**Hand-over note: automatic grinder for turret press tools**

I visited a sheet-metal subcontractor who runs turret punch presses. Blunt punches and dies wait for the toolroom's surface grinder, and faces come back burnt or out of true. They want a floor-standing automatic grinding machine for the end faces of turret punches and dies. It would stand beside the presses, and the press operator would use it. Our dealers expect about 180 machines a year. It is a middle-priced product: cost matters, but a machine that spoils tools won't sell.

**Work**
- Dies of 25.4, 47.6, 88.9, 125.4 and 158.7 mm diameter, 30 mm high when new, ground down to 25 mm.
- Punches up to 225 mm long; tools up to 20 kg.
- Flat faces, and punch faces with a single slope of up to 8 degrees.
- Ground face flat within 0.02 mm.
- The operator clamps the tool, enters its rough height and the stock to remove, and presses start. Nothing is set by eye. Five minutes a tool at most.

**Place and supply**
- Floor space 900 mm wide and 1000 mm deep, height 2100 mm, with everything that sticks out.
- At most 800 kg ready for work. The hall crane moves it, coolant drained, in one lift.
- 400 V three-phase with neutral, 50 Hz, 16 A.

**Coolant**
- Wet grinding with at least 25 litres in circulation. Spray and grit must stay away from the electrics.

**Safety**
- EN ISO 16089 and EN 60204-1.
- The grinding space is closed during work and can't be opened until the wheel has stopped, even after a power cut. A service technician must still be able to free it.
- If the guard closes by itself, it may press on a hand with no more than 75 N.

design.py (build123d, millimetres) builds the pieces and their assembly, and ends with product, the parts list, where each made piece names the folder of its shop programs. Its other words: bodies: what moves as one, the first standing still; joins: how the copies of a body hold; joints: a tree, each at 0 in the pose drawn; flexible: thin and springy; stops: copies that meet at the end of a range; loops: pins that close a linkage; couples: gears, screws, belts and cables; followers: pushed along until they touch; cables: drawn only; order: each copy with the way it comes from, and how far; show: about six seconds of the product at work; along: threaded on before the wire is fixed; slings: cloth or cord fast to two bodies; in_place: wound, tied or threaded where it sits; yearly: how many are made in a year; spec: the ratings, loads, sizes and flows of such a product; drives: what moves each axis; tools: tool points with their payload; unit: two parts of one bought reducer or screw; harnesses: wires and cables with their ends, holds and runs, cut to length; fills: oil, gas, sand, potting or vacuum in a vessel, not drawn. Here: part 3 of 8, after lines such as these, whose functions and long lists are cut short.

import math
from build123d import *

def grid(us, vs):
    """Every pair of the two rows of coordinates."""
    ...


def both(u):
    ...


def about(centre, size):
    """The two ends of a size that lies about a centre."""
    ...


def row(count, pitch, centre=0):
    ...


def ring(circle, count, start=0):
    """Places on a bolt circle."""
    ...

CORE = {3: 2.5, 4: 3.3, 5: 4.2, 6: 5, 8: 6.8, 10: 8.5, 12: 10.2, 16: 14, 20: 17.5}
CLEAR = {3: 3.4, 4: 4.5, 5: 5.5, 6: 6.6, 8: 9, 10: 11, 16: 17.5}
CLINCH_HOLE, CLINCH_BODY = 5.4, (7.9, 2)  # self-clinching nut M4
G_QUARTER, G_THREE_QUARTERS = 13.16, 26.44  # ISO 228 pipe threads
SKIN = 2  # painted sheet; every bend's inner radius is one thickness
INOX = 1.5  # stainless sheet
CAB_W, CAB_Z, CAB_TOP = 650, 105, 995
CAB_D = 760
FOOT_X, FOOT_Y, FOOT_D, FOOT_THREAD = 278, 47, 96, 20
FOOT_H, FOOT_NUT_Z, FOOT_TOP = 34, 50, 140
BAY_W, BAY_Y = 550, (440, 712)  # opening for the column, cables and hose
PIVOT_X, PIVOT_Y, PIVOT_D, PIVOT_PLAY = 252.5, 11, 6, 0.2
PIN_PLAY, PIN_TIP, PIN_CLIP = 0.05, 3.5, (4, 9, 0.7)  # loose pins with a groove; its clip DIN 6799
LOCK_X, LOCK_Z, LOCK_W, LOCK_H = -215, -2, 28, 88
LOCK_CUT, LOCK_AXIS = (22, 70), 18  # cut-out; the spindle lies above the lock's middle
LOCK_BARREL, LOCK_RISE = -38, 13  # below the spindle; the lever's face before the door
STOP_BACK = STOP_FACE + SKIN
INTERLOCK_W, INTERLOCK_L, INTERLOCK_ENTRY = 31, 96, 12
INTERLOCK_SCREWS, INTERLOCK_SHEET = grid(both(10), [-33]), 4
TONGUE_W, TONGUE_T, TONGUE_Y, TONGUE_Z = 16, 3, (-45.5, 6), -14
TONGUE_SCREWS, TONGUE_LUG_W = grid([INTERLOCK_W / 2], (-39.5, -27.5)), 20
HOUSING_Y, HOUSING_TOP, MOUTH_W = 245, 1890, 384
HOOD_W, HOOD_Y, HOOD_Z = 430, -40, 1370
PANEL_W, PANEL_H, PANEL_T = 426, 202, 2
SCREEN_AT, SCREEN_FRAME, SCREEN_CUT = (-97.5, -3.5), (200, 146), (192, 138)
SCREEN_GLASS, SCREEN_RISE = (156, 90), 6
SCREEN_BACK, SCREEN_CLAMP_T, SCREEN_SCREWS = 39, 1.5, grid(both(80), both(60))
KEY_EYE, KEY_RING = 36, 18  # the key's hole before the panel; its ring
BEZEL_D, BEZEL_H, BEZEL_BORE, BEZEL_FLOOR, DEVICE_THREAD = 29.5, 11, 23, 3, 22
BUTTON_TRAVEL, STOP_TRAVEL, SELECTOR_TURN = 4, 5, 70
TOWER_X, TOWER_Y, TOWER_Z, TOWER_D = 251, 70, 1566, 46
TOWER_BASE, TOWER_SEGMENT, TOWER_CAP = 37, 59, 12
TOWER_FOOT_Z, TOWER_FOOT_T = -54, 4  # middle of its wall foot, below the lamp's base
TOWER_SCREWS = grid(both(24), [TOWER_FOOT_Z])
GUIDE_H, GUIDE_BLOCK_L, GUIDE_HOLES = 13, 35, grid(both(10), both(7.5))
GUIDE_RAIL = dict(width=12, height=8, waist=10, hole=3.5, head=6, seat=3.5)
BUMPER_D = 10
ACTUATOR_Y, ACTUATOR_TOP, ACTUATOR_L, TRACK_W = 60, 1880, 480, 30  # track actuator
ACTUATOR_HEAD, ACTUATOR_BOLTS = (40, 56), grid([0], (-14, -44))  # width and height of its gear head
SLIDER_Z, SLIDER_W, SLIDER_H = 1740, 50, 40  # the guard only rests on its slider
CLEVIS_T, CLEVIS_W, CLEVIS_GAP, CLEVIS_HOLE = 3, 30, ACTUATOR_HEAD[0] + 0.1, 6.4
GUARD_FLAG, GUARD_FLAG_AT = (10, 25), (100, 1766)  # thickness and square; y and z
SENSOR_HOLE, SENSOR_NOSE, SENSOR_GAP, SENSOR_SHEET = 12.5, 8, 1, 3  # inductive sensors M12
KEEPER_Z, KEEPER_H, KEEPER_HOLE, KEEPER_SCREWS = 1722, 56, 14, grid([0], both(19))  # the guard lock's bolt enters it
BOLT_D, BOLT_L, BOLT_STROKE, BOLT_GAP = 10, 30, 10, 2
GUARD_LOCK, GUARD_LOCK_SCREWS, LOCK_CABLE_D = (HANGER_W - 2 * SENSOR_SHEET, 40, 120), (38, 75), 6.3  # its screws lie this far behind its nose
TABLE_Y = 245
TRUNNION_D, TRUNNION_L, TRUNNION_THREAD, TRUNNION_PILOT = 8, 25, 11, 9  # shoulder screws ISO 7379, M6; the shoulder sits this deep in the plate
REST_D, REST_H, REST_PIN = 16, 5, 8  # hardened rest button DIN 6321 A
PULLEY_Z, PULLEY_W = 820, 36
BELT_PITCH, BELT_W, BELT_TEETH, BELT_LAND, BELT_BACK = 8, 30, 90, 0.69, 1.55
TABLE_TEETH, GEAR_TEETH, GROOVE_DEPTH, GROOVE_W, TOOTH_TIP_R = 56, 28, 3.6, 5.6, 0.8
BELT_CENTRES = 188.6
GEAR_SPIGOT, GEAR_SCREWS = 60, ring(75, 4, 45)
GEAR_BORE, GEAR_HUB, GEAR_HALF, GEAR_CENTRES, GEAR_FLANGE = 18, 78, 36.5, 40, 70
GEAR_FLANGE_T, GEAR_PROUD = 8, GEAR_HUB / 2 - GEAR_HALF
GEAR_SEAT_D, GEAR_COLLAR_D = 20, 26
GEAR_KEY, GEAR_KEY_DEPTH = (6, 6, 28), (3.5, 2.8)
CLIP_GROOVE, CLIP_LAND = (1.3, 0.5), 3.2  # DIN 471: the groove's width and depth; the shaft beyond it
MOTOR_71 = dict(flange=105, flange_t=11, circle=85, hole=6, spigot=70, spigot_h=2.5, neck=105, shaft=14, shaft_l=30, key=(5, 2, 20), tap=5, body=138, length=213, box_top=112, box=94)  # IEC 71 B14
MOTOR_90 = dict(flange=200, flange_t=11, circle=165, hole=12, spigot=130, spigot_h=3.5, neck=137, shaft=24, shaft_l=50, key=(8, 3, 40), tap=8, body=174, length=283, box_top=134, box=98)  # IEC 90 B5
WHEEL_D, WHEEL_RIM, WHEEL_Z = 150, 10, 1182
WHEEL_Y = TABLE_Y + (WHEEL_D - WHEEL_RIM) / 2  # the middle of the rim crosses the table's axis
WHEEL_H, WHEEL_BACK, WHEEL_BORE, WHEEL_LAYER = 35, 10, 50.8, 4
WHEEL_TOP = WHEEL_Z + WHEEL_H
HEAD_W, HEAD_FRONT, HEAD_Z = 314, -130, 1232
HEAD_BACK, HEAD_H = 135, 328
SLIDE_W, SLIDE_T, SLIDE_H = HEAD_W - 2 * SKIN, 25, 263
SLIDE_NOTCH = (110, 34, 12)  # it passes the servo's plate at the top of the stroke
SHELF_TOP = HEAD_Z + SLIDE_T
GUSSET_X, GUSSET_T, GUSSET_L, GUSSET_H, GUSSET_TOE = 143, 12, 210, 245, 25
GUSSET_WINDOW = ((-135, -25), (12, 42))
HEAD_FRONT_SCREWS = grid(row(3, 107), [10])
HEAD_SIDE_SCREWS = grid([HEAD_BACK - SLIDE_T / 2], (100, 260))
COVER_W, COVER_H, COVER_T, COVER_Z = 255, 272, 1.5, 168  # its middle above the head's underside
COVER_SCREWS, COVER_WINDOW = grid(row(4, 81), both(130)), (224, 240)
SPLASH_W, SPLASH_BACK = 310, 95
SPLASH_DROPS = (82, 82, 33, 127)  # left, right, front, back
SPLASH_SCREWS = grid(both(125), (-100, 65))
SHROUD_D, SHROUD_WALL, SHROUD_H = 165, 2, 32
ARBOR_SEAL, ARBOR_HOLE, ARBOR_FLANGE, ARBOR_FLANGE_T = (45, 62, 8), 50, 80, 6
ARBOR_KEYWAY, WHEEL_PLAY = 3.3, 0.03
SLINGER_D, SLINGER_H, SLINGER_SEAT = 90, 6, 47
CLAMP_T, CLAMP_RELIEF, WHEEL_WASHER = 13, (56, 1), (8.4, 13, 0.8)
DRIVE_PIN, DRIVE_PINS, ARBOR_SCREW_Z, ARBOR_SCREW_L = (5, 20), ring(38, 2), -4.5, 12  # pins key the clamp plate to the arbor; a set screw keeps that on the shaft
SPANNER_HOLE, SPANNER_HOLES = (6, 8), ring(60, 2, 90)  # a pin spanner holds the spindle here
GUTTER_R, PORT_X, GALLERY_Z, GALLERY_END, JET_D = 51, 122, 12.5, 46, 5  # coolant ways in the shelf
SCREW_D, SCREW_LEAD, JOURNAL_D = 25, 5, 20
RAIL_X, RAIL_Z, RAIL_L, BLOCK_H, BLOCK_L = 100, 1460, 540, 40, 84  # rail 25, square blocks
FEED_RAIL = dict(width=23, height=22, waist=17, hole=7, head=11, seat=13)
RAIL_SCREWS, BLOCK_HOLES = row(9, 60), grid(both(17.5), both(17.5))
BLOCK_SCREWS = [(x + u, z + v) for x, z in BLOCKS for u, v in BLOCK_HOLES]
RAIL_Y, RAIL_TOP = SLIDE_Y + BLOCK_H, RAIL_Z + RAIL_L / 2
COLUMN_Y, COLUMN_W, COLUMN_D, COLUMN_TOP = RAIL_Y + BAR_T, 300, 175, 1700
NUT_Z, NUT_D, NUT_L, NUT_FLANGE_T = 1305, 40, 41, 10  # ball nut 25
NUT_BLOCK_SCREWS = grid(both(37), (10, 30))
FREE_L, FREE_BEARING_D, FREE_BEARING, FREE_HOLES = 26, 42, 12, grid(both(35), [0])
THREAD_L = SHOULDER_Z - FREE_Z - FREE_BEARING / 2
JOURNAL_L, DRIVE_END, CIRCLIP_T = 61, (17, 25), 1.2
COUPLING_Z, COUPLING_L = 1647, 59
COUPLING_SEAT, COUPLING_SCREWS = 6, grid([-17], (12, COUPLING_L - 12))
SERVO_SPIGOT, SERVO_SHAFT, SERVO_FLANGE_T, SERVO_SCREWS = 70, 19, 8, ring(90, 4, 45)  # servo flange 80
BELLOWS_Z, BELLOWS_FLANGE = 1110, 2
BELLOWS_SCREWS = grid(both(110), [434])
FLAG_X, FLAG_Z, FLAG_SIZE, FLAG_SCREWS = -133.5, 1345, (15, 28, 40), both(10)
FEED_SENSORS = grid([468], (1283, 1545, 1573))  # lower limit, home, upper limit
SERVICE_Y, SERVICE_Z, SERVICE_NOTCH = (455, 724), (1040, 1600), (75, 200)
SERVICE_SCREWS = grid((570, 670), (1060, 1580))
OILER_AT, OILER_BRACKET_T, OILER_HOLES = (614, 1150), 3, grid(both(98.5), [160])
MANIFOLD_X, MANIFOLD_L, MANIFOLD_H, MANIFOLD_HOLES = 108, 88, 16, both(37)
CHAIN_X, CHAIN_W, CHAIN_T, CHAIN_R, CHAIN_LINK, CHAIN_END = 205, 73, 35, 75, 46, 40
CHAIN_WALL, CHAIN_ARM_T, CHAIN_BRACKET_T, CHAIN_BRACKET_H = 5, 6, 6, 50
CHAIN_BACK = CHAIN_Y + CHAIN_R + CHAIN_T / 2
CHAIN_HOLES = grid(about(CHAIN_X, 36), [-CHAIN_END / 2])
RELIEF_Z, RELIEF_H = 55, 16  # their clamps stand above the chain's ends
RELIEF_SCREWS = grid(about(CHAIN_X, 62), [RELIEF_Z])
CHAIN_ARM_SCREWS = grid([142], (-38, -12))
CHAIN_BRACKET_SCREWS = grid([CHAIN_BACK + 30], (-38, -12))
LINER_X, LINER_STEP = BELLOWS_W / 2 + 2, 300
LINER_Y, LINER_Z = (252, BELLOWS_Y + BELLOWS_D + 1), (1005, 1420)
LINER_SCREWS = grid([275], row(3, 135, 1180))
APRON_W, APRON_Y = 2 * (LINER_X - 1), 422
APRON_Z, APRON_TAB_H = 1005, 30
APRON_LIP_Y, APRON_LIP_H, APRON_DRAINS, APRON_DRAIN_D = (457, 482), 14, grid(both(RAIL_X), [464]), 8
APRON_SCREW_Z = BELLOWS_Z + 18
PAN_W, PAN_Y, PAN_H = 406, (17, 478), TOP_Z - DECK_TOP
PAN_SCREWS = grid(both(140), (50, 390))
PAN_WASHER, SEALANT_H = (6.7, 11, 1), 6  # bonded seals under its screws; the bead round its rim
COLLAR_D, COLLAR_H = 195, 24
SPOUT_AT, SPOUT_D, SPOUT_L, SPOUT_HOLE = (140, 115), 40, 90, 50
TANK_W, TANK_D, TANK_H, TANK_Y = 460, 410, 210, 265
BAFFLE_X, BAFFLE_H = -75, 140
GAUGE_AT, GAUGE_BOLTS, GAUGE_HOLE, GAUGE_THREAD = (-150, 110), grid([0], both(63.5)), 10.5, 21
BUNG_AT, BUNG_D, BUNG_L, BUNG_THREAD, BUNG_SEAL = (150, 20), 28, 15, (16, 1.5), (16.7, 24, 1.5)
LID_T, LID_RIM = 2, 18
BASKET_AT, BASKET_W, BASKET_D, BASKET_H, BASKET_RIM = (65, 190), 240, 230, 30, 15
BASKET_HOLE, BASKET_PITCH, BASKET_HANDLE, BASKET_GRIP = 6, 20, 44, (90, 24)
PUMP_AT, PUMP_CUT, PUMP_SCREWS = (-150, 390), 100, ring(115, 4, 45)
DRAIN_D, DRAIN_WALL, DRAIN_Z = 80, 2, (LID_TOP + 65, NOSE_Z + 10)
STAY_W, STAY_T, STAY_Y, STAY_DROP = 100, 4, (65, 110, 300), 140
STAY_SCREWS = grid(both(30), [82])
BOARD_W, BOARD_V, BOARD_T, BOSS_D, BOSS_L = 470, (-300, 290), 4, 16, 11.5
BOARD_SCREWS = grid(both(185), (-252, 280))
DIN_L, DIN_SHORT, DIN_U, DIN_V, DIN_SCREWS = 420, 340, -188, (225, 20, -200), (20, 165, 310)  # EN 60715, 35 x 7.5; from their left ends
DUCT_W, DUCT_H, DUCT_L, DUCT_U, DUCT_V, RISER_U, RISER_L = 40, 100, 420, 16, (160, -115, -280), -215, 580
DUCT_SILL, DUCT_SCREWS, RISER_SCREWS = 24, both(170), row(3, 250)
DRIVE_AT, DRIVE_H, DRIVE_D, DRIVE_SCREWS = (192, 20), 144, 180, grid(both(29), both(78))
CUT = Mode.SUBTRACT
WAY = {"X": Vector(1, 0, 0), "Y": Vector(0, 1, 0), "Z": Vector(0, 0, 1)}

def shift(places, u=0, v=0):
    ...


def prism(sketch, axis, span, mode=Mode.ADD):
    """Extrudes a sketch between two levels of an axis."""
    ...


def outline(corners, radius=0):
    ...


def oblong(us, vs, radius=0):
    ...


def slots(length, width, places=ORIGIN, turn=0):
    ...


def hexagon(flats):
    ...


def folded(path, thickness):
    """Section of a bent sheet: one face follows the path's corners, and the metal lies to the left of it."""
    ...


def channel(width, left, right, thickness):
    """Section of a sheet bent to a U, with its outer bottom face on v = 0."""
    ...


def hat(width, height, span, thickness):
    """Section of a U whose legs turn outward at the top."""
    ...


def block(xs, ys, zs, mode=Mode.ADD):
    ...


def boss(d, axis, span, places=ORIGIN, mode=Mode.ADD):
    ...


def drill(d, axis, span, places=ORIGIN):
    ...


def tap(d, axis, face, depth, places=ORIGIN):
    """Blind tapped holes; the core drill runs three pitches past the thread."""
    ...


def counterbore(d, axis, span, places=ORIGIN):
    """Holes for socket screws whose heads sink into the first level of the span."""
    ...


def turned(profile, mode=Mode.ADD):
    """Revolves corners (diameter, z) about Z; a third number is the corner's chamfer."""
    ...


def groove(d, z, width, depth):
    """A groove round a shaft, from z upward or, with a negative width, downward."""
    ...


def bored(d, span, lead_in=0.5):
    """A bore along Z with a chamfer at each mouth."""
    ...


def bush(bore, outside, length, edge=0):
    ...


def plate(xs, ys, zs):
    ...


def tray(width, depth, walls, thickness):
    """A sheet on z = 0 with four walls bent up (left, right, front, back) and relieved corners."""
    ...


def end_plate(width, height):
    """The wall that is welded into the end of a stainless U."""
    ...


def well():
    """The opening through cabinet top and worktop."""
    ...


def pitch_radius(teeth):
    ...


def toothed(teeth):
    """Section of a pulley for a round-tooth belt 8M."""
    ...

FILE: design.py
def make_service_plate():
    """On the column's left side: it carries the travel switches and the lubricator."""
    through = (-SENSOR_SHEET, 0)
    width, height, (u, v) = SERVICE_Y[1] - SERVICE_Y[0], SERVICE_Z[1] - SERVICE_Z[0], SERVICE_NOTCH
    with BuildPart() as part:
        prism(outline([(u, 0), (width, 0), (width, height), (0, height), (0, v), (u, v)], 5), "X", through)
        for d, places in ((SENSOR_HOLE, FEED_SENSORS), (CLEAR[6], SERVICE_SCREWS), (CLEAR[6], shift(OILER_HOLES, *OILER_AT))):
            drill(d, "X", through, shift(places, -SERVICE_Y[0], -SERVICE_Z[0]))
    return part.part


def make_chain_arm():
    """From the top of the chain's moving end."""
    root, side, top = CHAIN_ARM_SCREWS[0][0] - 12 - CHAIN_X, CHAIN_W / 2 + 2, RELIEF_Z + RELIEF_H / 2
    with BuildPart() as arm:
        prism(outline([(root, -CHAIN_BRACKET_H), (side, -CHAIN_BRACKET_H), (side, top), (-side, top), (-side, 0), (root, 0)], 3), "Y", (0, CHAIN_ARM_T))
        drill(4, "Y", (0, CHAIN_ARM_T), shift(RELIEF_SCREWS, -CHAIN_X))
        drill(CLEAR[6], "Y", (0, CHAIN_ARM_T), shift(CHAIN_ARM_SCREWS, -CHAIN_X))
        drill(6, "Y", (0, CHAIN_ARM_T), shift(CHAIN_HOLES, -CHAIN_X))
    return arm.part


def make_chain_bracket():
    """From its corner on the column's right side."""
    with BuildPart() as bracket:
        prism(folded([(0, 45), (0, 0), (CHAIN_X + (CHAIN_W - COLUMN_W) / 2 + 2, 0)], CHAIN_BRACKET_T), "Z", (-CHAIN_BRACKET_H, RELIEF_Z + RELIEF_H / 2))
        drill(4, "Y", (0, CHAIN_BRACKET_T), shift(RELIEF_SCREWS, -COLUMN_W / 2))
        drill(CLEAR[6], "X", (0, CHAIN_BRACKET_T), shift(CHAIN_BRACKET_SCREWS, -CHAIN_BACK))
        drill(6, "Y", (0, CHAIN_BRACKET_T), shift(CHAIN_HOLES, -COLUMN_W / 2))
    return bracket.part


# ======== Wheel head


def make_shelf():
    """Seat for an IEC 90 B5 motor. One port feeds the outside nozzle and, through the gallery, the gutter in the wheel's back."""
    through = (0, SLIDE_T)
    with BuildPart() as shelf:
        block(both(SLIDE_W / 2), (HEAD_FRONT + SKIN, HEAD_BACK), through)
        fillet(shelf.edges().filter_by(Axis.Z).group_by(Axis.Y)[0], 3)
        drill(ARBOR_HOLE, "Z", through)
        drill(ARBOR_SEAL[1], "Z", (0, ARBOR_SEAL[2]))
        drill(MOTOR_90["spigot"], "Z", (SLIDE_T - MOTOR_90["spigot_h"] - 0.5, SLIDE_T))
        drill(10, "Z", through, ring(MOTOR_90["circle"], 4, 45))
        drill(G_QUARTER, "Z", through, [(PORT_X, 0)])
        drill(CORE[10], "X", (GALLERY_END, SLIDE_W / 2), [(0, GALLERY_Z)])
        drill(10, "X", (SLIDE_W / 2 - 12, SLIDE_W / 2), [(0, GALLERY_Z)])
        drill(JET_D, "Z", (0, GALLERY_Z), [(GUTTER_R, 0)])
        tap(5, "Z", 0, 11, SPLASH_SCREWS)
        tap(4, "Z", 0, 9, shift(BELLOWS_SCREWS, 0, -WHEEL_Y))
        tap(5, "Y", HEAD_FRONT + SKIN, 11, HEAD_FRONT_SCREWS)
    return shelf.part


def make_slide_plate():
    """From the lower edge of its back, which takes four square blocks 25."""
    wide, deep, corner = SLIDE_NOTCH
    with BuildPart() as slide:
        block(both(SLIDE_W / 2), (-SLIDE_T, 0), (0, SLIDE_H))
        prism(oblong(both(wide / 2), about(SLIDE_H, 2 * deep), corner), "Y", (-SLIDE_T, 0), CUT)
        counterbore(6, "Y", (-SLIDE_T, 0), shift(BLOCK_SCREWS, 0, -SHELF_TOP))
        counterbore(8, "Y", (-SLIDE_T, 0), shift(NUT_BLOCK_SCREWS, 0, NUT_Z - SHELF_TOP))
        tap(5, "Y", 0, -11, shift(grid([FLAG_X], FLAG_SCREWS), 0, FLAG_Z - SHELF_TOP))
        tap(6, "Y", 0, -13, shift(CHAIN_ARM_SCREWS, 0, SLIDE_H))
        tap(5, "Z", SLIDE_H, -12, [(x + u, -SLIDE_T / 2) for x, u in grid(both(MANIFOLD_X), MANIFOLD_HOLES)])
        tap(10, "Z", SLIDE_H - deep, -18, [(0, -SLIDE_T / 2)])  # for a lifting eye
        for side in (-1, 1):
            tap(5, "X", side * SLIDE_W / 2, -side * 11, shift(HEAD_SIDE_SCREWS, -HEAD_BACK, -SLIDE_T))
    return slide.part


def make_gusset():
    """A spanner reaches the motor's rear screws through its window."""
    with BuildPart() as gusset:
        prism(outline([(0, 0), (0, GUSSET_H), (-GUSSET_TOE, GUSSET_H), (-GUSSET_L, GUSSET_TOE), (-GUSSET_L, 0)]), "X", both(GUSSET_T / 2))
        prism(oblong(*GUSSET_WINDOW, 6), "X", both(GUSSET_T / 2), CUT)
    return gusset.part


def make_head_box():
    """From its lower front edge; the top is open for the motor's air and the cables."""
    depth = HEAD_BACK - HEAD_FRONT
    with BuildPart() as box:
        prism(channel(HEAD_W, depth, depth, SKIN), "Z", (0, HEAD_H))
        prism(oblong(both(COVER_WINDOW[0] / 2), about(COVER_Z, COVER_WINDOW[1]), 8), "Y", (0, SKIN), CUT)
        drill(CLINCH_HOLE, "Y", (0, SKIN), shift(COVER_SCREWS, 0, COVER_Z))
        drill(CLEAR[5], "Y", (0, SKIN), HEAD_FRONT_SCREWS)
        drill(CLEAR[5], "X", both(HEAD_W / 2), shift(HEAD_SIDE_SCREWS, -HEAD_FRONT))
    return box.part


def make_head_cover():
    with BuildPart() as cover:
        prism(oblong(both(COVER_W / 2), both(COVER_H / 2), 1), "Y", (-COVER_T, 0))
        drill(CLEAR[4], "Y", (-COVER_T, 0), COVER_SCREWS)
    return cover.part


def make_splash_skirt():
    """A tray that hangs upside down under the shelf."""
    with BuildPart() as skirt:
        with Locations((0, (HEAD_FRONT + SPLASH_BACK) / 2)):
            add(tray(SPLASH_W, SPLASH_BACK - HEAD_FRONT, SPLASH_DROPS, INOX), rotation=(0, 180, 0))
        drill(WHEEL_D, "Z", (-INOX, 0))
        drill(26, "Z", (-INOX, 0), [(PORT_X, 0)])
        drill(CLEAR[5], "Z", (-INOX, 0), SPLASH_SCREWS)
    return skirt.part


def make_wheel_shroud():
    return bush(SHROUD_D - 2 * SHROUD_WALL, SHROUD_D, SHROUD_H)


def make_arbor():
    """z = 0 is the face for the wheel's back. Keyed hub 24; the spigot takes a wheel bore 50.8."""
    top, low, spigot = SHELF_TOP - WHEEL_TOP, 1 - WHEEL_BACK, WHEEL_BORE - WHEEL_PLAY
    bore, hub, seat, collar = MOTOR_90["shaft"], ARBOR_SEAL[0], SLINGER_SEAT + 0.06, ARBOR_FLANGE_T + SLINGER_H
    with BuildPart() as arbor:
        turned([(bore, low, 0.5), (spigot, low, 0.5), (spigot, 0), (ARBOR_FLANGE, 0, 0.5), (ARBOR_FLANGE, ARBOR_FLANGE_T, 0.5), (seat, ARBOR_FLANGE_T), (seat, collar - 1), (hub, collar + 1),
                (hub, top - 4), (hub - 2, top - 1), (34, top - 1), (32, top), (bore, top, 0.5)])
        block(both(MOTOR_90["key"][0] / 2), (0, bore / 2 + ARBOR_KEYWAY), (low, top), CUT)
        drill(CLEAR[DRIVE_PIN[0]], "Z", (low, -1), DRIVE_PINS)
        drill(5, "Y", (-spigot / 2, 0), [(0, ARBOR_SCREW_Z)])
    return arbor.part


def make_slinger():
    """Pressed on the arbor's hub, and captive between its flange and the shelf; it throws spray away from the seal."""
    with BuildPart() as slinger:
        turned([(SLINGER_SEAT, 0, 0.5), (57, 0, 0.5), (57, SLINGER_H - 2), (SLINGER_D, SLINGER_H - 2), (SLINGER_D, SLINGER_H), (SLINGER_SEAT, SLINGER_H)])
    return slinger.part


def make_clamp_plate():
    with BuildPart() as clamp:
        turned([(CLEAR[8], -CLAMP_T), (ARBOR_FLANGE, -CLAMP_T, 2), (ARBOR_FLANGE, 0, 0.5), (CLAMP_RELIEF[0], 0, 0.5), (CLAMP_RELIEF[0], -CLAMP_RELIEF[1]), (CLEAR[8], -CLAMP_RELIEF[1])])
        drill(DRIVE_PIN[0], "Z", (-CLAMP_T, 0), DRIVE_PINS)
        drill(SPANNER_HOLE[0], "Z", (-CLAMP_T, SPANNER_HOLE[1] - CLAMP_T), SPANNER_HOLES)
    return clamp.part


# ======== Chamber and coolant


def make_pan():
    """About the table's axis."""
    with BuildPart() as pan:
        prism(channel(PAN_W, PAN_H, PAN_H, INOX), "Y", [y - TABLE_Y for y in PAN_Y])
        drill(COLLAR_D - 2 * INOX, "Z", (0, INOX))
        drill(SPOUT_D - 2 * INOX, "Z", (0, INOX), shift([SPOUT_AT], 0, -TABLE_Y))
        drill(CLEAR[6], "Z", (0, INOX), shift(PAN_SCREWS, 0, -TABLE_Y))
    return pan.part


def make_pan_end():
    return end_plate(PAN_W, PAN_H)


def make_pan_collar():
    return bush(COLLAR_D - 2 * INOX, COLLAR_D, COLLAR_H)


def make_pan_spout():
    return bush(SPOUT_D - 2 * INOX, SPOUT_D, SPOUT_L)


def make_pan_sealant():
    """The bead between the pan's rim and the worktop."""
    with BuildPart() as bead:
        prism(well(), "Z", (-SEALANT_H, 0))
        block(both(PAN_W / 2), (PAN_Y[0], CAB_D), (-SEALANT_H, 0), CUT)
        block(both(CAB_W / 2), (BAY_Y[0] - 8, CAB_D), (-SEALANT_H, 0), CUT)
    return bead.part


def make_right_liner():
    """From the housing's front face; it steps in beside the head and hangs into the pan."""
    front, step, back = (y - HOUSING_Y for y in (LINER_Y[0], LINER_STEP, LINER_Y[1]))
    wall = MOUTH_W / 2 - INOX
    with BuildPart() as liner:
        prism(folded([(LINER_X, back), (LINER_X, step), (wall, step), (wall, front)], INOX), "Z", (0, LINER_Z[1] - LINER_Z[0]))
        drill(CLEAR[4], "X", (wall, wall + INOX), shift(LINER_SCREWS, -HOUSING_Y, -LINER_Z[0]))
    return liner.part


def make_left_liner():
    with BuildPart() as liner:
        mirror(make_right_liner(), about=Plane.YZ)
    return liner.part


def make_apron():
    """From its upper front edge: it shields the column's foot, carries the bellows, and drains the ways' oil into the pan."""
    depth = RAIL_Y - APRON_Y
    with BuildPart() as apron:
        prism(folded([(depth - SKIN, APRON_TAB_H), (depth - SKIN, 0), (0, 0), (0, APRON_Z - BELLOWS_Z)], SKIN), "X", both(APRON_W / 2))
        prism(Pos(0, -SKIN) * channel(APRON_W + 4 * SKIN, APRON_LIP_H, APRON_LIP_H, SKIN), "Y", [y - APRON_Y for y in APRON_LIP_Y])
        drill(APRON_DRAIN_D, "Z", (-SKIN, 0), shift(APRON_DRAINS, 0, -APRON_Y))
        drill(CLEAR[6], "Y", (depth - SKIN, depth), grid(both(RAIL_X), [APRON_SCREW_Z - BELLOWS_Z]))
        drill(CLINCH_HOLE, "Z", (-SKIN, 0), shift(BELLOWS_SCREWS, 0, -APRON_Y))
    return apron.part


def make_drain_pipe():
    return bush(DRAIN_D - 2 * DRAIN_WALL, DRAIN_D, DRAIN_Z[1] - DRAIN_Z[0])


def make_drain_stay():
    """About the table's axis, from the deck's underside."""
    front, step, back = (y - TABLE_Y for y in STAY_Y)
    with BuildPart() as stay:
        prism(folded([(back, -STAY_DROP), (step, -STAY_DROP), (step, 0), (front, 0)], STAY_T), "X", both(STAY_W / 2))
        drill(DRAIN_D + 0.2, "Z", (-STAY_DROP - STAY_T, -STAY_DROP))
        drill(CLEAR[6], "Z", (-STAY_T, 0), shift(STAY_SCREWS, 0, -TABLE_Y))
    return stay.part


def make_tank():
    with BuildPart() as tank:
        prism(channel(TANK_W, TANK_H, TANK_H, INOX), "Y", both(TANK_D / 2))
    return tank.part


def make_tank_end():
    return end_plate(TANK_W, TANK_H)


def make_tank_front():
    with BuildPart() as front:
        add(make_tank_end())
        drill(GAUGE_HOLE, "Y", both(INOX / 2), shift(GAUGE_BOLTS, *GAUGE_AT))
        drill(BUNG_THREAD[0] + 2, "Y", both(INOX / 2), [BUNG_AT])
    return front.part


def make_drain_boss():
    with BuildPart() as part:
        turned([(BUNG_THREAD[0], 0), (BUNG_D, 0), (BUNG_D, BUNG_L, 1), (BUNG_THREAD[0], BUNG_L)])
    return part.part


def make_baffle():
    """A drowned weir: it keeps the settled fines from the pump's side."""
    return plate(both(INOX / 2), both(TANK_D / 2 - INOX), (0, BAFFLE_H))

def make_tank_grip():
    with BuildPart() as grip:
        prism(folded([(0, 25), (0, 0), (-28, 0), (-28, -18)][::-1], INOX), "X", both(70))
    return grip.part


def make_tank_lid():
    """From the middle of its top."""
    rim = 2 * (2 * LID_T + 0.5)
    through = (-LID_T, 0)
    with BuildPart() as lid:
        add(tray(TANK_W + rim, TANK_D + rim, [LID_RIM] * 4, LID_T), rotation=(0, 180, 0))
        block(about(BASKET_AT[0], BASKET_W + 4), about(BASKET_AT[1] - TANK_Y, BASKET_D + 2), through, CUT)
        drill(PUMP_CUT, "Z", through, shift([PUMP_AT], 0, -TANK_Y))
        drill(CLEAR[6], "Z", through, shift(PUMP_SCREWS, PUMP_AT[0], PUMP_AT[1] - TANK_Y))
    return lid.part


def make_basket():
    with BuildPart() as basket:
        add(tray(BASKET_W, BASKET_D, [BASKET_H - 3 * INOX] * 2 + [BASKET_H + BASKET_HANDLE, BASKET_H], INOX))
        prism(slots(*BASKET_GRIP, [(0, BASKET_H + BASKET_HANDLE / 2)]), "Y", (-BASKET_D / 2, INOX - BASKET_D / 2), CUT)
        prism(hat(BASKET_W, BASKET_H, BASKET_W + 2 * BASKET_RIM, INOX), "Y", both(BASKET_D / 2 - 3 * INOX))
        drill(BASKET_HOLE, "Z", (0, INOX), grid(row(10, BASKET_PITCH), row(10, BASKET_PITCH)))
    return basket.part


def make_filter_mat():
    return plate(both(BASKET_W / 2 - 2 * INOX), both(BASKET_D / 2 - 2 * INOX), (0, 3))


# ======== Electrical room


def board_screws():
    """Rails, ducts and servo drive, in this order."""
    return (shift(grid(DIN_SCREWS, DIN_V), DIN_U), shift(grid(DUCT_SCREWS, DUCT_V), DUCT_U) + grid([RISER_U], RISER_SCREWS), shift(DRIVE_SCREWS, *DRIVE_AT))


def make_mounting_plate():
    with BuildPart() as board:
        prism(oblong(both(BOARD_W / 2), BOARD_V, 3), "Z", (-BOARD_T, 0))
        drill(CLEAR[6], "Z", (-BOARD_T, 0), BOARD_SCREWS)
        for places in board_screws():
            drill(4, "Z", (-BOARD_T, 0), places)
    return board.part


def make_plate_boss():
    return bush(6, BOSS_D, BOSS_L)


# ======== Fasteners

SOCKET_HEAD = {3: (5.5, 2.5), 4: (7, 3), 5: (8.5, 4), 6: (10, 5), 8: (13, 6), 10: (16, 8), 16: (24, 14)}  # diameter, key
BUTTON_HEAD = {3: (5.7, 2), 4: (7.6, 2.5), 5: (9.5, 3), 6: (10.5, 4)}
HEXAGON_HEAD = {6: (10, 4), 8: (13, 5.3), 10: (16, 6.4)}  # across flats, height
WASHER = {6: (6.4, 12, 1.6), 8: (8.4, 16, 1.6), 10: (10.5, 20, 2), 20: (21, 37, 3)}


def screw(standard, d, length):
    with BuildPart() as part:
        boss(d, "Z", (-length, 0))
        if standard == "ISO4762":
            head, key = SOCKET_HEAD[d]
            turned([(0, 0), (head, 0), (head, 0.9 * d), (0.9 * head, d), (0, d)])
            prism(hexagon(key), "Z", (0.45 * d, d), CUT)
        elif standard == "ISO7380":
            head, key = BUTTON_HEAD[d]
            turned([(0, 0), (head, 0), (head, 0.1 * d), (0.8 * head, 0.35 * d), (0.5 * head, 0.55 * d), (0, 0.55 * d)])
            prism(hexagon(key), "Z", (0.2 * d, d), CUT)
        elif standard == "ISO4017":
            flats, height = HEXAGON_HEAD[d]
            prism(hexagon(flats), "Z", (0, height))
        elif standard == "ISO4026":
            prism(hexagon(d / 2), "Z", (-0.4 * d, 0), CUT)
        else:  # pan head with a cross recess
            turned([(0, 0), (8, 0), (8, 1.8), (5.2, 3.2), (0, 3.2)])
            block(both(2), both(0.5), (1.4, 4), CUT)
            block(both(0.5), both(2), (1.4, 4), CUT)
    return part.part


def nut(d, flats, height):
    with BuildPart() as part:
        prism(hexagon(flats), "Z", (0, height))
        turned([(d, 0), (flats, 0), (1.2 * flats, flats / 17), (1.2 * flats, height - flats / 17), (flats, height), (d, height)], Mode.INTERSECT)
    return part.part


def locking_nut():
    """ISO 7040 M6, with its nylon ring."""
    with BuildPart() as part:
        add(nut(6, 10, 5.2))
        turned([(6, 5.2), (9.4, 5.2), (8, 7), (6, 7)])
    return part.part


def make_clinch_nut():
    body, height = CLINCH_BODY
    with BuildPart() as part:
        turned([(4, -0.9), (CLINCH_HOLE, -0.9), (CLINCH_HOLE, 0), (body, 0), (body, height), (4, height)])
    return part.part


def dowel(d, length):
    with BuildPart() as part:
        boss(d, "Z", (0, length))
        chamfer(part.edges().filter_by(GeomType.CIRCLE), d / 10)
    return part.part


def clevis_pin(grip):
    """From under its head; the groove for the clip lies beyond the grip."""
    d, (root, _, width) = PIVOT_D - PIN_PLAY, PIN_CLIP
    with BuildPart() as pin:
        turned([(0, -grip - PIN_TIP), (d, -grip - PIN_TIP, 1), (d, 0), (10, 0), (10, 2, 0.5), (0, 2)])
        groove(d, -grip, -width, (d - root) / 2)
    return pin.part


def make_pin_clip():
    root, outside, thickness = PIN_CLIP
    with BuildPart() as clip:
        add(bush(*PIN_CLIP))
        block((0, outside), both(0.42 * root), (0, thickness), CUT)
    return clip.part


def make_stay_pin():
    with BuildPart() as pin:
        turned([(0, -12), (PIVOT_D - 1, -12), (PIVOT_D, -11), (PIVOT_D, 0), (10.5, 0), (9, 2), (5, 3.4), (0, 3.6)])
    return pin.part


def make_trunnion():
    """A shoulder screw, from the shoulder's foot."""
    shoulder, head = TRUNNION_D - 0.03, TRUNNION_L + 5.5
    with BuildPart() as part:
        turned([(0, -TRUNNION_THREAD), (6, -TRUNNION_THREAD, 0.5), (6, 0), (shoulder, 0), (shoulder, TRUNNION_L), (13, TRUNNION_L), (13, head, 0.5), (0, head)])
        prism(hexagon(4), "Z", (head - 3.3, head), CUT)
    return part.part


def rest_button(height):
    pin = REST_PIN + 0.02
    with BuildPart() as button:
        turned([(0, -REST_PIN), (pin, -REST_PIN, 0.6), (pin, 0), (REST_D, 0), (REST_D, height, 0.5), (0, height)])
    return button.part


def circlip(shaft):
    bore = shaft - 2 * CLIP_GROOVE[1]
    with BuildPart() as clip:
        add(bush(bore, bore + 5, CIRCLIP_T))
        block((-bore, 0), both(1.5), (0, CIRCLIP_T), CUT)
    return clip.part


def make_grease_nipple():
    with BuildPart() as nipple:
        turned([(0, -5.5), (6, -5.5, 0.5), (6, 3), (4.5, 4.5), (4.5, 6), (6.5, 7.5), (6.5, 8.5), (4, 10.5), (0, 10.5)])
        prism(hexagon(7), "Z", (0, 3))
        drill(2, "Z", (-5.5, 8))
    return nipple.part


def parallel_key(width, height, length):
    """DIN 6885 A; it lies along z on x = 0."""
    with BuildPart() as key:
        prism(slots(length, width, turn=90), "X", (0, height))
    return key.part


def slotted_nut(d, outside, height):
    with BuildPart() as part:
        turned([(d, 0), (outside - height / 2, 0), (outside, height / 4), (outside, height), (d, height)])
        with PolarLocations(outside / 2, 4):
            Box(outside / 15, outside / 10, 2 * height, mode=CUT)
    return part.part


def lip_seal(bore, outside, width):
    with BuildPart() as seal:
        turned([(bore + 2, 0), (outside, 0, 0.8), (outside, width), (outside - 4, width), (outside - 4, 2), (bore + 5, 2), (bore + 5, width - 1), (bore + 2, width - 1), (bore, width - 2), (bore, width - 3)])
    return seal.part


# ======== Bought: feet, locks and controls. What sits in a panel has the panel's face on z = 0, and y up.


def make_foot():
    with BuildPart() as foot:
        turned([(0, 0), (FOOT_D, 0, 1), (FOOT_D, 8), (40, FOOT_H), (0, FOOT_H)])
        prism(hexagon(19), "Z", (FOOT_H, FOOT_NUT_Z))
        boss(FOOT_THREAD, "Z", (FOOT_NUT_Z, FOOT_TOP))
        drill(8, "Z", (0, FOOT_H), [(26, -4)])  # for a floor anchor
    return foot.part


def lock_body(play=0):
    return oblong(both(LOCK_CUT[0] / 2 - 0.2 + play), both(LOCK_CUT[1] / 2 - 0.2 + play), 5)


def make_lock_housing():
    with BuildPart() as housing:
        prism(slots(LOCK_H, LOCK_W, turn=90), "Z", (0, LOCK_RISE - 1))
        fillet(housing.edges().group_by(Axis.Z)[-1], 3)
        block(both(LOCK_W), (-LOCK_H, LOCK_AXIS + 9), (7, LOCK_RISE), CUT)
        drill(22, "Z", (7, LOCK_RISE), [(0, LOCK_AXIS)])
        prism(lock_body(), "Z", (-STOP_BACK, 0))
        drill(10.1, "Z", (-STOP_BACK, 7), [(0, LOCK_AXIS)])
    return housing.part


def make_lock_bracket():
    with BuildPart() as bracket:
        prism(lock_body(4), "Z", (-10, -SKIN))
        prism(lock_body(), "Z", (-10, -SKIN), CUT)
    return bracket.part


def make_lock_lever():
    """About its spindle."""
    with BuildPart() as lever:
        prism(slots(68, 17, [(0, -24)], 90), "Z", (7.1, LOCK_RISE))
        fillet(lever.edges().group_by(Axis.Z)[-1], 1.5)
        boss(10, "Z", (-STOP_BACK - 5, 7.1))
        drill(13, "Z", (LOCK_RISE - 4, LOCK_RISE), [(0, LOCK_BARREL)])
    return lever.part


def make_lock_barrel():
    with BuildPart() as barrel:
        boss(13, "Z", (LOCK_RISE - 4, LOCK_RISE + 0.5), [(0, LOCK_BARREL)])
        block(both(0.8), about(LOCK_BARREL, 7), (LOCK_RISE - 2, LOCK_RISE + 1), CUT)
    return barrel.part


def make_lock_cam():
    span = about(-STOP_BACK - 1.55, 3)
    with BuildPart() as cam:
        prism(oblong((-48, 9), both(9), 4), "Z", span)
        drill(10, "Z", span)
    return cam.part


def make_interlock_switch():
    """Its back lies on x = 0. The tongue enters the head from -y, and the cable leaves below."""
    middle = INTERLOCK_W / 2
    with BuildPart() as switch:
        for inset, span in ((0, (2 * TONGUE_Z, 0)), (1, (-INTERLOCK_L, 0)), (0, (-INTERLOCK_L, 2 * TONGUE_Z - 1))):  # head, neck and body
            prism(oblong((inset, INTERLOCK_W - inset), both(middle - inset), 2), "Z", span)
        block(about(middle, TONGUE_W + 5), (-middle, TONGUE_Y[1] + 2), about(TONGUE_Z, TONGUE_T + 2), CUT)
        drill(CLEAR[4], "X", (0, INTERLOCK_W), INTERLOCK_SCREWS)
        drill(20, "Z", (-INTERLOCK_L, INTERLOCK_ENTRY - INTERLOCK_L), [(middle, 0)])
    return switch.part


def make_interlock_tongue():
    with BuildPart() as tongue:
        prism(oblong(about(INTERLOCK_W / 2, TONGUE_W), TONGUE_Y, 2), "Z", (0, TONGUE_T))
        block(about(INTERLOCK_W / 2, TONGUE_W / 2), (-5, 3), (0, TONGUE_T), CUT)  # the head's cam catches here
        drill(CLEAR[4], "Z", (0, TONGUE_T), TONGUE_SCREWS)
    return tongue.part


def make_touch_panel():
    with BuildPart() as panel:
        prism(oblong(both(SCREEN_FRAME[0] / 2), both(SCREEN_FRAME[1] / 2), 3), "Z", (0, SCREEN_RISE))
        chamfer(panel.edges().group_by(Axis.Z)[-1], 1)
        block(both(SCREEN_GLASS[0] / 2 + 2), both(SCREEN_GLASS[1] / 2 + 2), (SCREEN_RISE - 2, SCREEN_RISE), CUT)
        block(both(SCREEN_CUT[0] / 2 - 0.2), both(SCREEN_CUT[1] / 2 - 0.2), (-SCREEN_BACK, 0))
        drill(4, "Z", (-SCREEN_BACK, 9 - SCREEN_BACK), SCREEN_SCREWS)
    return panel.part


def make_screen():
    return plate(both(SCREEN_GLASS[0] / 2), both(SCREEN_GLASS[1] / 2), (SCREEN_RISE - 2, SCREEN_RISE - 1))


def make_screen_clamp():
    """About its screw in the touch panel's back; its leg bears on the sheet."""
    leg = SCREEN_CUT[1] / 2 - SCREEN_SCREWS[1][1] + 3
    with BuildPart() as clamp:
        prism(folded([(leg, -PANEL_T), (leg, -SCREEN_BACK), (-7, -SCREEN_BACK)], SCREEN_CLAMP_T), "X", both(8))
        drill(CLEAR[4], "Z", (-SCREEN_BACK - SCREEN_CLAMP_T, -SCREEN_BACK))
    return clamp.part


def make_bezel():
    with BuildPart() as bezel:
        turned([(8.1, -14), (DEVICE_THREAD, -14), (DEVICE_THREAD, 0), (BEZEL_D, 0), (BEZEL_D, BEZEL_H - 2), (BEZEL_D - 3, BEZEL_H), (BEZEL_BORE, BEZEL_H), (BEZEL_BORE, BEZEL_FLOOR), (8.1, BEZEL_FLOOR)])
    return bezel.part


def make_contact_block():
    """With the ring nut that holds the device in the panel."""
    with BuildPart() as contacts:
        boss(29, "Z", (-8, -PANEL_T))
        boss(26, "Z", (-22, -8))
        block(both(15), both(20), (-45, -22))
        drill(DEVICE_THREAD, "Z", (-21, -PANEL_T))
        drill(5, "Z", (-45, -41), grid(both(9), both(14)))
    return contacts.part


def make_button():
    low, cap = BEZEL_FLOOR + BUTTON_TRAVEL, BEZEL_BORE - 0.4
    with BuildPart() as button:
        turned([(0, -12), (8, -12), (8, low), (cap, low), (cap, BEZEL_H + 1), (cap - 2, BEZEL_H + 2), (0, BEZEL_H + 1.5)])
    return button.part


def make_lamp_lens():
    with BuildPart() as lens:
        boss(BEZEL_BORE, "Z", (BEZEL_FLOOR, BEZEL_H))
        boss(BEZEL_D - 3, "Z", (BEZEL_H, BEZEL_H + 5))
        fillet(lens.edges().sort_by(Axis.Z)[-1], 2)
    return lens.part


def make_mushroom():
    neck, low = BEZEL_BORE - 0.4, BEZEL_FLOOR + STOP_TRAVEL
    with BuildPart() as head:
        turned([(0, -12), (8, -12), (8, low), (neck, low), (neck, 16), (35, 18), (35, 26), (32, 29), (0, 30)])
        drill(2.5, "Z", (17, 30), ring(36, 18))
    return head.part


def turning_core():
    turned([(0, -12), (8, -12), (8, BEZEL_FLOOR), (BEZEL_BORE - 0.4, BEZEL_FLOOR), (BEZEL_BORE - 0.4, BEZEL_H + 1), (0, BEZEL_H + 1)])


def make_selector_knob():
    with BuildPart() as knob:
        turning_core()
        prism(outline([(-14, BEZEL_H + 0.5), (15, BEZEL_H + 0.5), (14, 25), (-13, 27)], 2), "X", both(3.5))
    return knob.part


def make_switch_key():
    with BuildPart() as key:
        turning_core()
        block(both(1), both(4), (BEZEL_H, 22))
        prism(oblong(both(11), (20, 41), 7), "X", both(1))
        drill(5, "X", both(1), [(0, KEY_EYE)])
    return key.part


def make_key_ring():
    with BuildPart() as part:
        Torus(KEY_RING / 2, 0.6)
    return part.part


def make_spare_key():
    """It hangs from its hole."""
    with BuildPart() as key:
        prism(oblong((-16, 5), both(11), 7), "X", both(1))
        prism(outline([(-15, -4), (-43, -4), (-46, -1), (-41, 3), (-38, 1), (-34, 4), (-31, 2), (-27, 4), (-15, 4)]), "X", both(1))
        drill(5, "X", both(1))
    return key.part


def make_tower_base():
    """From the underside of the lamp, with its stem, knuckle and wall foot."""
    wall = HOOD_W / 2 - TOWER_X
    with BuildPart() as base:
        prism(outline([(wall + TOWER_FOOT_T, -79), (4, -79), (16, -66), (16, -30), (11, -19), (-14, -19), (-19, -30), (wall + TOWER_FOOT_T, -30)], 5), "Y", both(15))
        prism(oblong(both(32), about(TOWER_FOOT_Z, 50), 6), "X", (wall, wall + TOWER_FOOT_T))
        turned([(0, -19), (24, -19), (24, -15), (19, -14), (19, -5), (26, -4), (26, 0), (TOWER_D - 3, 0), (TOWER_D, 2), (TOWER_D, TOWER_BASE), (0, TOWER_BASE)])
        drill(9, "Y", (-15, -5), [(5, -61)])
        drill(CLEAR[4], "X", (wall, wall + TOWER_FOOT_T), TOWER_SCREWS)
    return base.part


def make_tower_lens():
    middle = TOWER_SEGMENT / 2
    with BuildPart() as lens:
        turned([(0, 0), (TOWER_D - 1, 0), (TOWER_D, 1), (TOWER_D, middle - 1), (TOWER_D - 1, middle), (TOWER_D, middle + 1), (TOWER_D, TOWER_SEGMENT - 1), (TOWER_D - 1, TOWER_SEGMENT), (0, TOWER_SEGMENT)])
    return lens.part


def make_tower_cap():
    with BuildPart() as cap:
        boss(TOWER_D, "Z", (0, TOWER_CAP))
        fillet(cap.edges().sort_by(Axis.Z)[-1], 4)
    return cap.part


def make_proximity_switch():
    with BuildPart() as switch:
        turned([(0, SENSOR_NOSE), (12, SENSOR_NOSE), (12, -36), (10.5, -36), (10.5, -44), (6, -44), (6, -52), (0, -52)])
    return switch.part


# ======== Bought: guides and drives


def rail_section(rail, play=0):
    wide, waist, top = rail["width"] / 2 + play, rail["waist"] / 2 + play, rail["height"]
    half = [(wide, 0), (wide, 0.35 * top), (waist, 0.5 * top), (waist, 0.65 * top), (wide, 0.8 * top), (wide, top + play)]
    return outline(half + [(-x, z) for x, z in half[::-1]])


def profile_rail(rail, length, holes):
    """It lies along y on z = 0."""
    with BuildPart() as part:
        prism(rail_section(rail), "Y", both(length / 2))
        drill(rail["hole"], "Z", (0, rail["seat"]), grid([0], holes))
        drill(rail["head"], "Z", (rail["seat"], rail["height"]), grid([0], holes))
    return part.part


def make_feed_carriage():
    with BuildPart() as carriage:
        block(both(24), both(29), (5.5, BLOCK_H))
        block(both(23), both(BLOCK_L / 2), (6, BLOCK_H - 1))
        prism(rail_section(FEED_RAIL, 0.05), "Y", both(BLOCK_L / 2), CUT)
        drill(6, "Z", (BLOCK_H - 8, BLOCK_H), BLOCK_HOLES)
    return carriage.part


def make_guard_carriage():
    with BuildPart() as carriage:
        block(both(13.5), both(11), (3, GUIDE_H))
        block(both(13), both(GUIDE_BLOCK_L / 2), (3, GUIDE_H - 0.5))
        prism(rail_section(GUIDE_RAIL, 0.05), "Y", both(GUIDE_BLOCK_L / 2), CUT)
        drill(3, "Z", (GUIDE_H - 4, GUIDE_H), GUIDE_HOLES)
    return carriage.part


def make_guard_bumper():
    with BuildPart() as bumper:
        boss(BUMPER_D - 0.2, "Z", (0, 10))
        boss(4, "Z", (-4, 0))
    return bumper.part


def make_actuator():
    """It hangs by its gear head; the motor lies behind the track."""
    width, height = ACTUATOR_HEAD
    with BuildPart() as actuator:
        prism(oblong(both(width / 2), (-width / 2, 60), 4), "Z", (-height, 0))
        boss(34, "Z", (-height - 58, -height), [(0, 42)])
        prism(oblong(both(TRACK_W / 2), both(TRACK_W / 2), 2), "Z", (-ACTUATOR_L, -height))
        prism(oblong(both(width / 2), both(width / 2), 4), "Z", (-ACTUATOR_L, 10 - ACTUATOR_L))  # end cap
        drill(CLEVIS_HOLE, "X", both(width / 2), ACTUATOR_BOLTS)
    return actuator.part


def make_actuator_slider():
    track = both(TRACK_W / 2 + 0.05)
    with BuildPart() as slider:
        prism(oblong(both(SLIDER_W / 2), both(SLIDER_W / 2), 3), "Z", (-SLIDER_H, 0))
        prism(oblong(track, track, 2), "Z", (-SLIDER_H, 0), CUT)
    return slider.part


def make_guard_lock():
    """From its nose. A spring shoots the bolt when the coded keeper stands before it, and a solenoid draws it back."""
    width, height, length = GUARD_LOCK
    with BuildPart() as lock:
        prism(oblong(both(width / 2), both(height / 2), 3), "Z", (-length, 0))
        drill(BOLT_D + 0.1, "Z", (-BOLT_L, 0))
        drill(CLEAR[6], "X", both(width / 2), [(0, -z) for z in GUARD_LOCK_SCREWS])
        prism(hexagon(4), "Z", (-length, 5 - length), CUT)  # a key draws the bolt when there is no power
    return lock.part


def make_guard_bolt():
    with BuildPart() as bolt:
        turned([(0, -BOLT_L), (BOLT_D, -BOLT_L), (BOLT_D, 0, 1), (0, 0)])
    return bolt.part


def make_guard_keeper():
    through = (0, GUARD_FLAG[0])
    with BuildPart() as keeper:
        prism(oblong(both(GUARD_FLAG[1] / 2), both(KEEPER_H / 2), 3), "Z", through)
        drill(KEEPER_HOLE, "Z", through)
        drill(5, "Z", through, KEEPER_SCREWS)
    return keeper.part


def motor_case(m):
    """The flange's face lies on z = 0, the shaft points to +z and the terminal box to +x."""
    neck, cowl, end = -50, -0.72 * m["length"], -m["length"]
    box = oblong(both(m["box"] / 2), (neck - 5 - m["box"], neck - 5), 8)
    with BuildPart() as case:
        turned([(0, end), (m["body"] - 24, end), (m["body"], end + 12), (m["body"], cowl), (m["body"] - 24, cowl), (m["body"] - 24, neck), (m["neck"], neck),
                (m["neck"] - 2, -m["flange_t"]), (m["flange"], -m["flange_t"]), (m["flange"], 0), (m["spigot"], 0), (m["spigot"], m["spigot_h"]), (50, m["spigot_h"]), (50, -1), (0, -1)])
        with Locations((0, 0, (neck + cowl) / 2)), PolarLocations(m["body"] / 2 - 8, 24, 7.5):
            Box(14, 3, neck - cowl)  # fins
        prism(box, "X", (0, m["box_top"]))
        drill(9, "Z", (end, end + 3), ring(0.4 * m["body"], 10) + ring(0.65 * m["body"], 18))  # air inlet
        drill(m["shaft"] + 6.2, "Z", (cowl, 0))
        drill(m["hole"], "Z", (-m["flange_t"], 0), ring(m["circle"], 4, 45))
    return case.part


def motor_shaft(m):
    """With its key, toward +y."""
    width, proud, length = m["key"]
    with BuildPart() as shaft:
        boss(m["shaft"] + 6, "Z", (0.1 - 0.72 * m["length"], 0))
        boss(m["shaft"], "Z", (0, m["shaft_l"]))
        prism(slots(length, width, [(0, m["shaft_l"] / 2)], 90), "Y", (0, m["shaft"] / 2 + proud))
        drill(m["tap"], "Z", (m["shaft_l"] - 2.5 * m["tap"], m["shaft_l"]))
    return shaft.part


def make_gearbox():
    """The upper side face lies on z = 0; the worm runs along x in front of the output."""
    worm, low = [(-GEAR_CENTRES, -GEAR_HALF)], -2 * GEAR_HALF
    flange = (-GEAR_FLANGE, GEAR_FLANGE_T - GEAR_FLANGE)
    with BuildPart() as case:
        prism(oblong(both(41), (-71.5, 50), 8), "Z", (low + 2, -2))
        boss(87, "Z", (low, 0))
        block(both(41), both(75), (low, 0), Mode.INTERSECT)
        boss(GEAR_SPIGOT, "Z", (low - 2.5, 2.5))
        boss(56, "X", (-GEAR_FLANGE, 50), worm)
        boss(MOTOR_71["flange"], "X", flange, worm)
        drill(MOTOR_71["spigot"], "X", (-GEAR_FLANGE, 3 - GEAR_FLANGE), worm)
        drill(CLEAR[6], "X", flange, shift(ring(MOTOR_71["circle"], 4, 45), *worm[0]))
        drill(25.1, "X", (-GEAR_FLANGE, 40.1), worm)
        drill(35.1, "X", (-50.05, -39.95), worm)
        drill(30.1, "Z", (low - 2.5, 2.5))
        drill(56, "Z", about(-GEAR_HALF, 16.2))
        drill(6, "Z", (-10, 0), GEAR_SCREWS)
    return case.part


def make_worm_wheel():
    hub = about(-GEAR_HALF, GEAR_HUB)
    with BuildPart() as wheel:
        boss(30, "Z", hub)
        boss(54, "Z", about(-GEAR_HALF, 16))
        bored(GEAR_BORE, hub)
        block((0, GEAR_BORE / 2 + GEAR_KEY_DEPTH[1]), both(GEAR_KEY[0] / 2), hub, CUT)
    return wheel.part


def make_worm():
    """From the motor's flange."""
    socket = (0, MOTOR_71["shaft_l"] + 1)
    with BuildPart() as worm:
        boss(25, "Z", (3.5, GEAR_FLANGE + 40))
        boss(35, "Z", (GEAR_FLANGE - 50, GEAR_FLANGE - 40))
        drill(MOTOR_71["shaft"], "Z", socket)
        block(both(MOTOR_71["key"][0] / 2), (0, MOTOR_71["shaft"] / 2 + 2.3), socket, CUT)
    return worm.part


def make_gear_pulley():
    with BuildPart() as pulley:
        prism(toothed(GEAR_TEETH), "Z", (0, PULLEY_W))
        for flange in ((0, 2), (PULLEY_W - 2, PULLEY_W)):
            boss(78, "Z", flange)
        bored(GEAR_SEAT_D, (0, PULLEY_W))
        block((0, GEAR_SEAT_D / 2 + GEAR_KEY_DEPTH[1]), both(GEAR_KEY[0] / 2), (0, PULLEY_W), CUT)
    return pulley.part


def belt_loop(rise):
    """The line round both pulleys, this far outside the pitch line."""
    large, small = pitch_radius(TABLE_TEETH) + rise, pitch_radius(GEAR_TEETH) + rise
    lean = math.asin((large - small) / BELT_CENTRES)
    (x1, y1), (x2, y2) = [(r * math.cos(lean), y + r * math.sin(lean)) for r, y in ((large, 0), (small, BELT_CENTRES))]
    with BuildLine(mode=Mode.PRIVATE) as loop:
        RadiusArc((0, -large), (x1, y1), -large)
        Line((x1, y1), (x2, y2))
        ThreePointArc((x2, y2), (0, BELT_CENTRES + small), (-x2, y2))
        Line((-x2, y2), (-x1, y1))
        RadiusArc((-x1, y1), (0, -large), -large)
    return loop.wire()


def make_belt():
    pitch_line, back = belt_loop(0), belt_loop(BELT_BACK)
    tooth = [(-2.4, 0), (-2.1, 1.8), (-1, 3.1), (1, 3.1), (2.1, 1.8), (2.4, 0)]  # along the belt, depth
    inside, front = [], pitch_line.param_at_point((0, -pitch_radius(TABLE_TEETH)))
    for k, (along, depth) in grid(range(BELT_TEETH), tooth):
        share = (front + (k + along / BELT_PITCH) / BELT_TEETH) % 1
        inside.append(pitch_line @ share + WAY["Z"].cross(pitch_line % share) * (BELT_LAND + depth))
    with BuildPart() as belt:
        extrude(Face(back, [Wire.make_polygon(inside)]), amount=BELT_W, dir=WAY["Z"])
    return belt.part


def make_servo():
    """The flange's face lies on z = 0, and the shaft points down."""
    with BuildPart() as case:
        prism(oblong(both(40), both(40), 5), "Z", (0, 150))
        for x, y in SERVO_SCREWS:  # room for the screws
            block((0.8 * x, 2 * x), (0.8 * y, 2 * y), (SERVO_FLANGE_T, 150), CUT)
        boss(SERVO_SPIGOT, "Z", (-3, 0))
        for z in (80, 132):  # power and encoder sockets
            block(both(12), (40, 54), about(z, 22))
        drill(CLEAR[6], "Z", (0, SERVO_FLANGE_T), SERVO_SCREWS)
        drill(SERVO_SHAFT + 0.2, "Z", (-3, 100.1))
    return case.part


def make_servo_shaft():
    with BuildPart() as shaft:
        boss(SERVO_SHAFT, "Z", (-35, 100))
    return shaft.part


def make_coupling():
    hub, drive = 20, DRIVE_END[0]
    folds = [(46 if k % 2 else 38, z) for k, z in enumerate(row(9, (COUPLING_L - 2 * hub) / 8, COUPLING_L / 2))]
    with BuildPart() as coupling:
        turned([(drive, 0), (49, 0), (49, hub), *folds, (49, COUPLING_L - hub), (49, COUPLING_L), (SERVO_SHAFT, COUPLING_L), (SERVO_SHAFT, COUPLING_L - hub), (34, COUPLING_L - hub), (34, hub), (drive, hub)])
        for span in ((0, hub), (COUPLING_L - hub, COUPLING_L)):  # slit clamping hubs
            block(both(0.75), (-25, 0), span, CUT)
        drill(9, "X", (COUPLING_SEAT, 25), COUPLING_SCREWS)
        drill(CLEAR[5], "X", (0, COUPLING_SEAT), COUPLING_SCREWS)
        drill(5, "X", (-25, 0), COUPLING_SCREWS)
    return coupling.part


def make_ball_screw():
    """z = 0 is the shoulder under the fixed bearing."""
    with BuildPart() as shaft:
        boss(SCREW_D, "Z", (-THREAD_L, 0))
        boss(JOURNAL_D, "Z", (-THREAD_L - FREE_BEARING - 4, JOURNAL_L))
        boss(DRIVE_END[0], "Z", (JOURNAL_L, JOURNAL_L + DRIVE_END[1]))
        groove(JOURNAL_D, -THREAD_L - FREE_BEARING, -CLIP_GROOVE[0], CLIP_GROOVE[1])
    return shaft.part
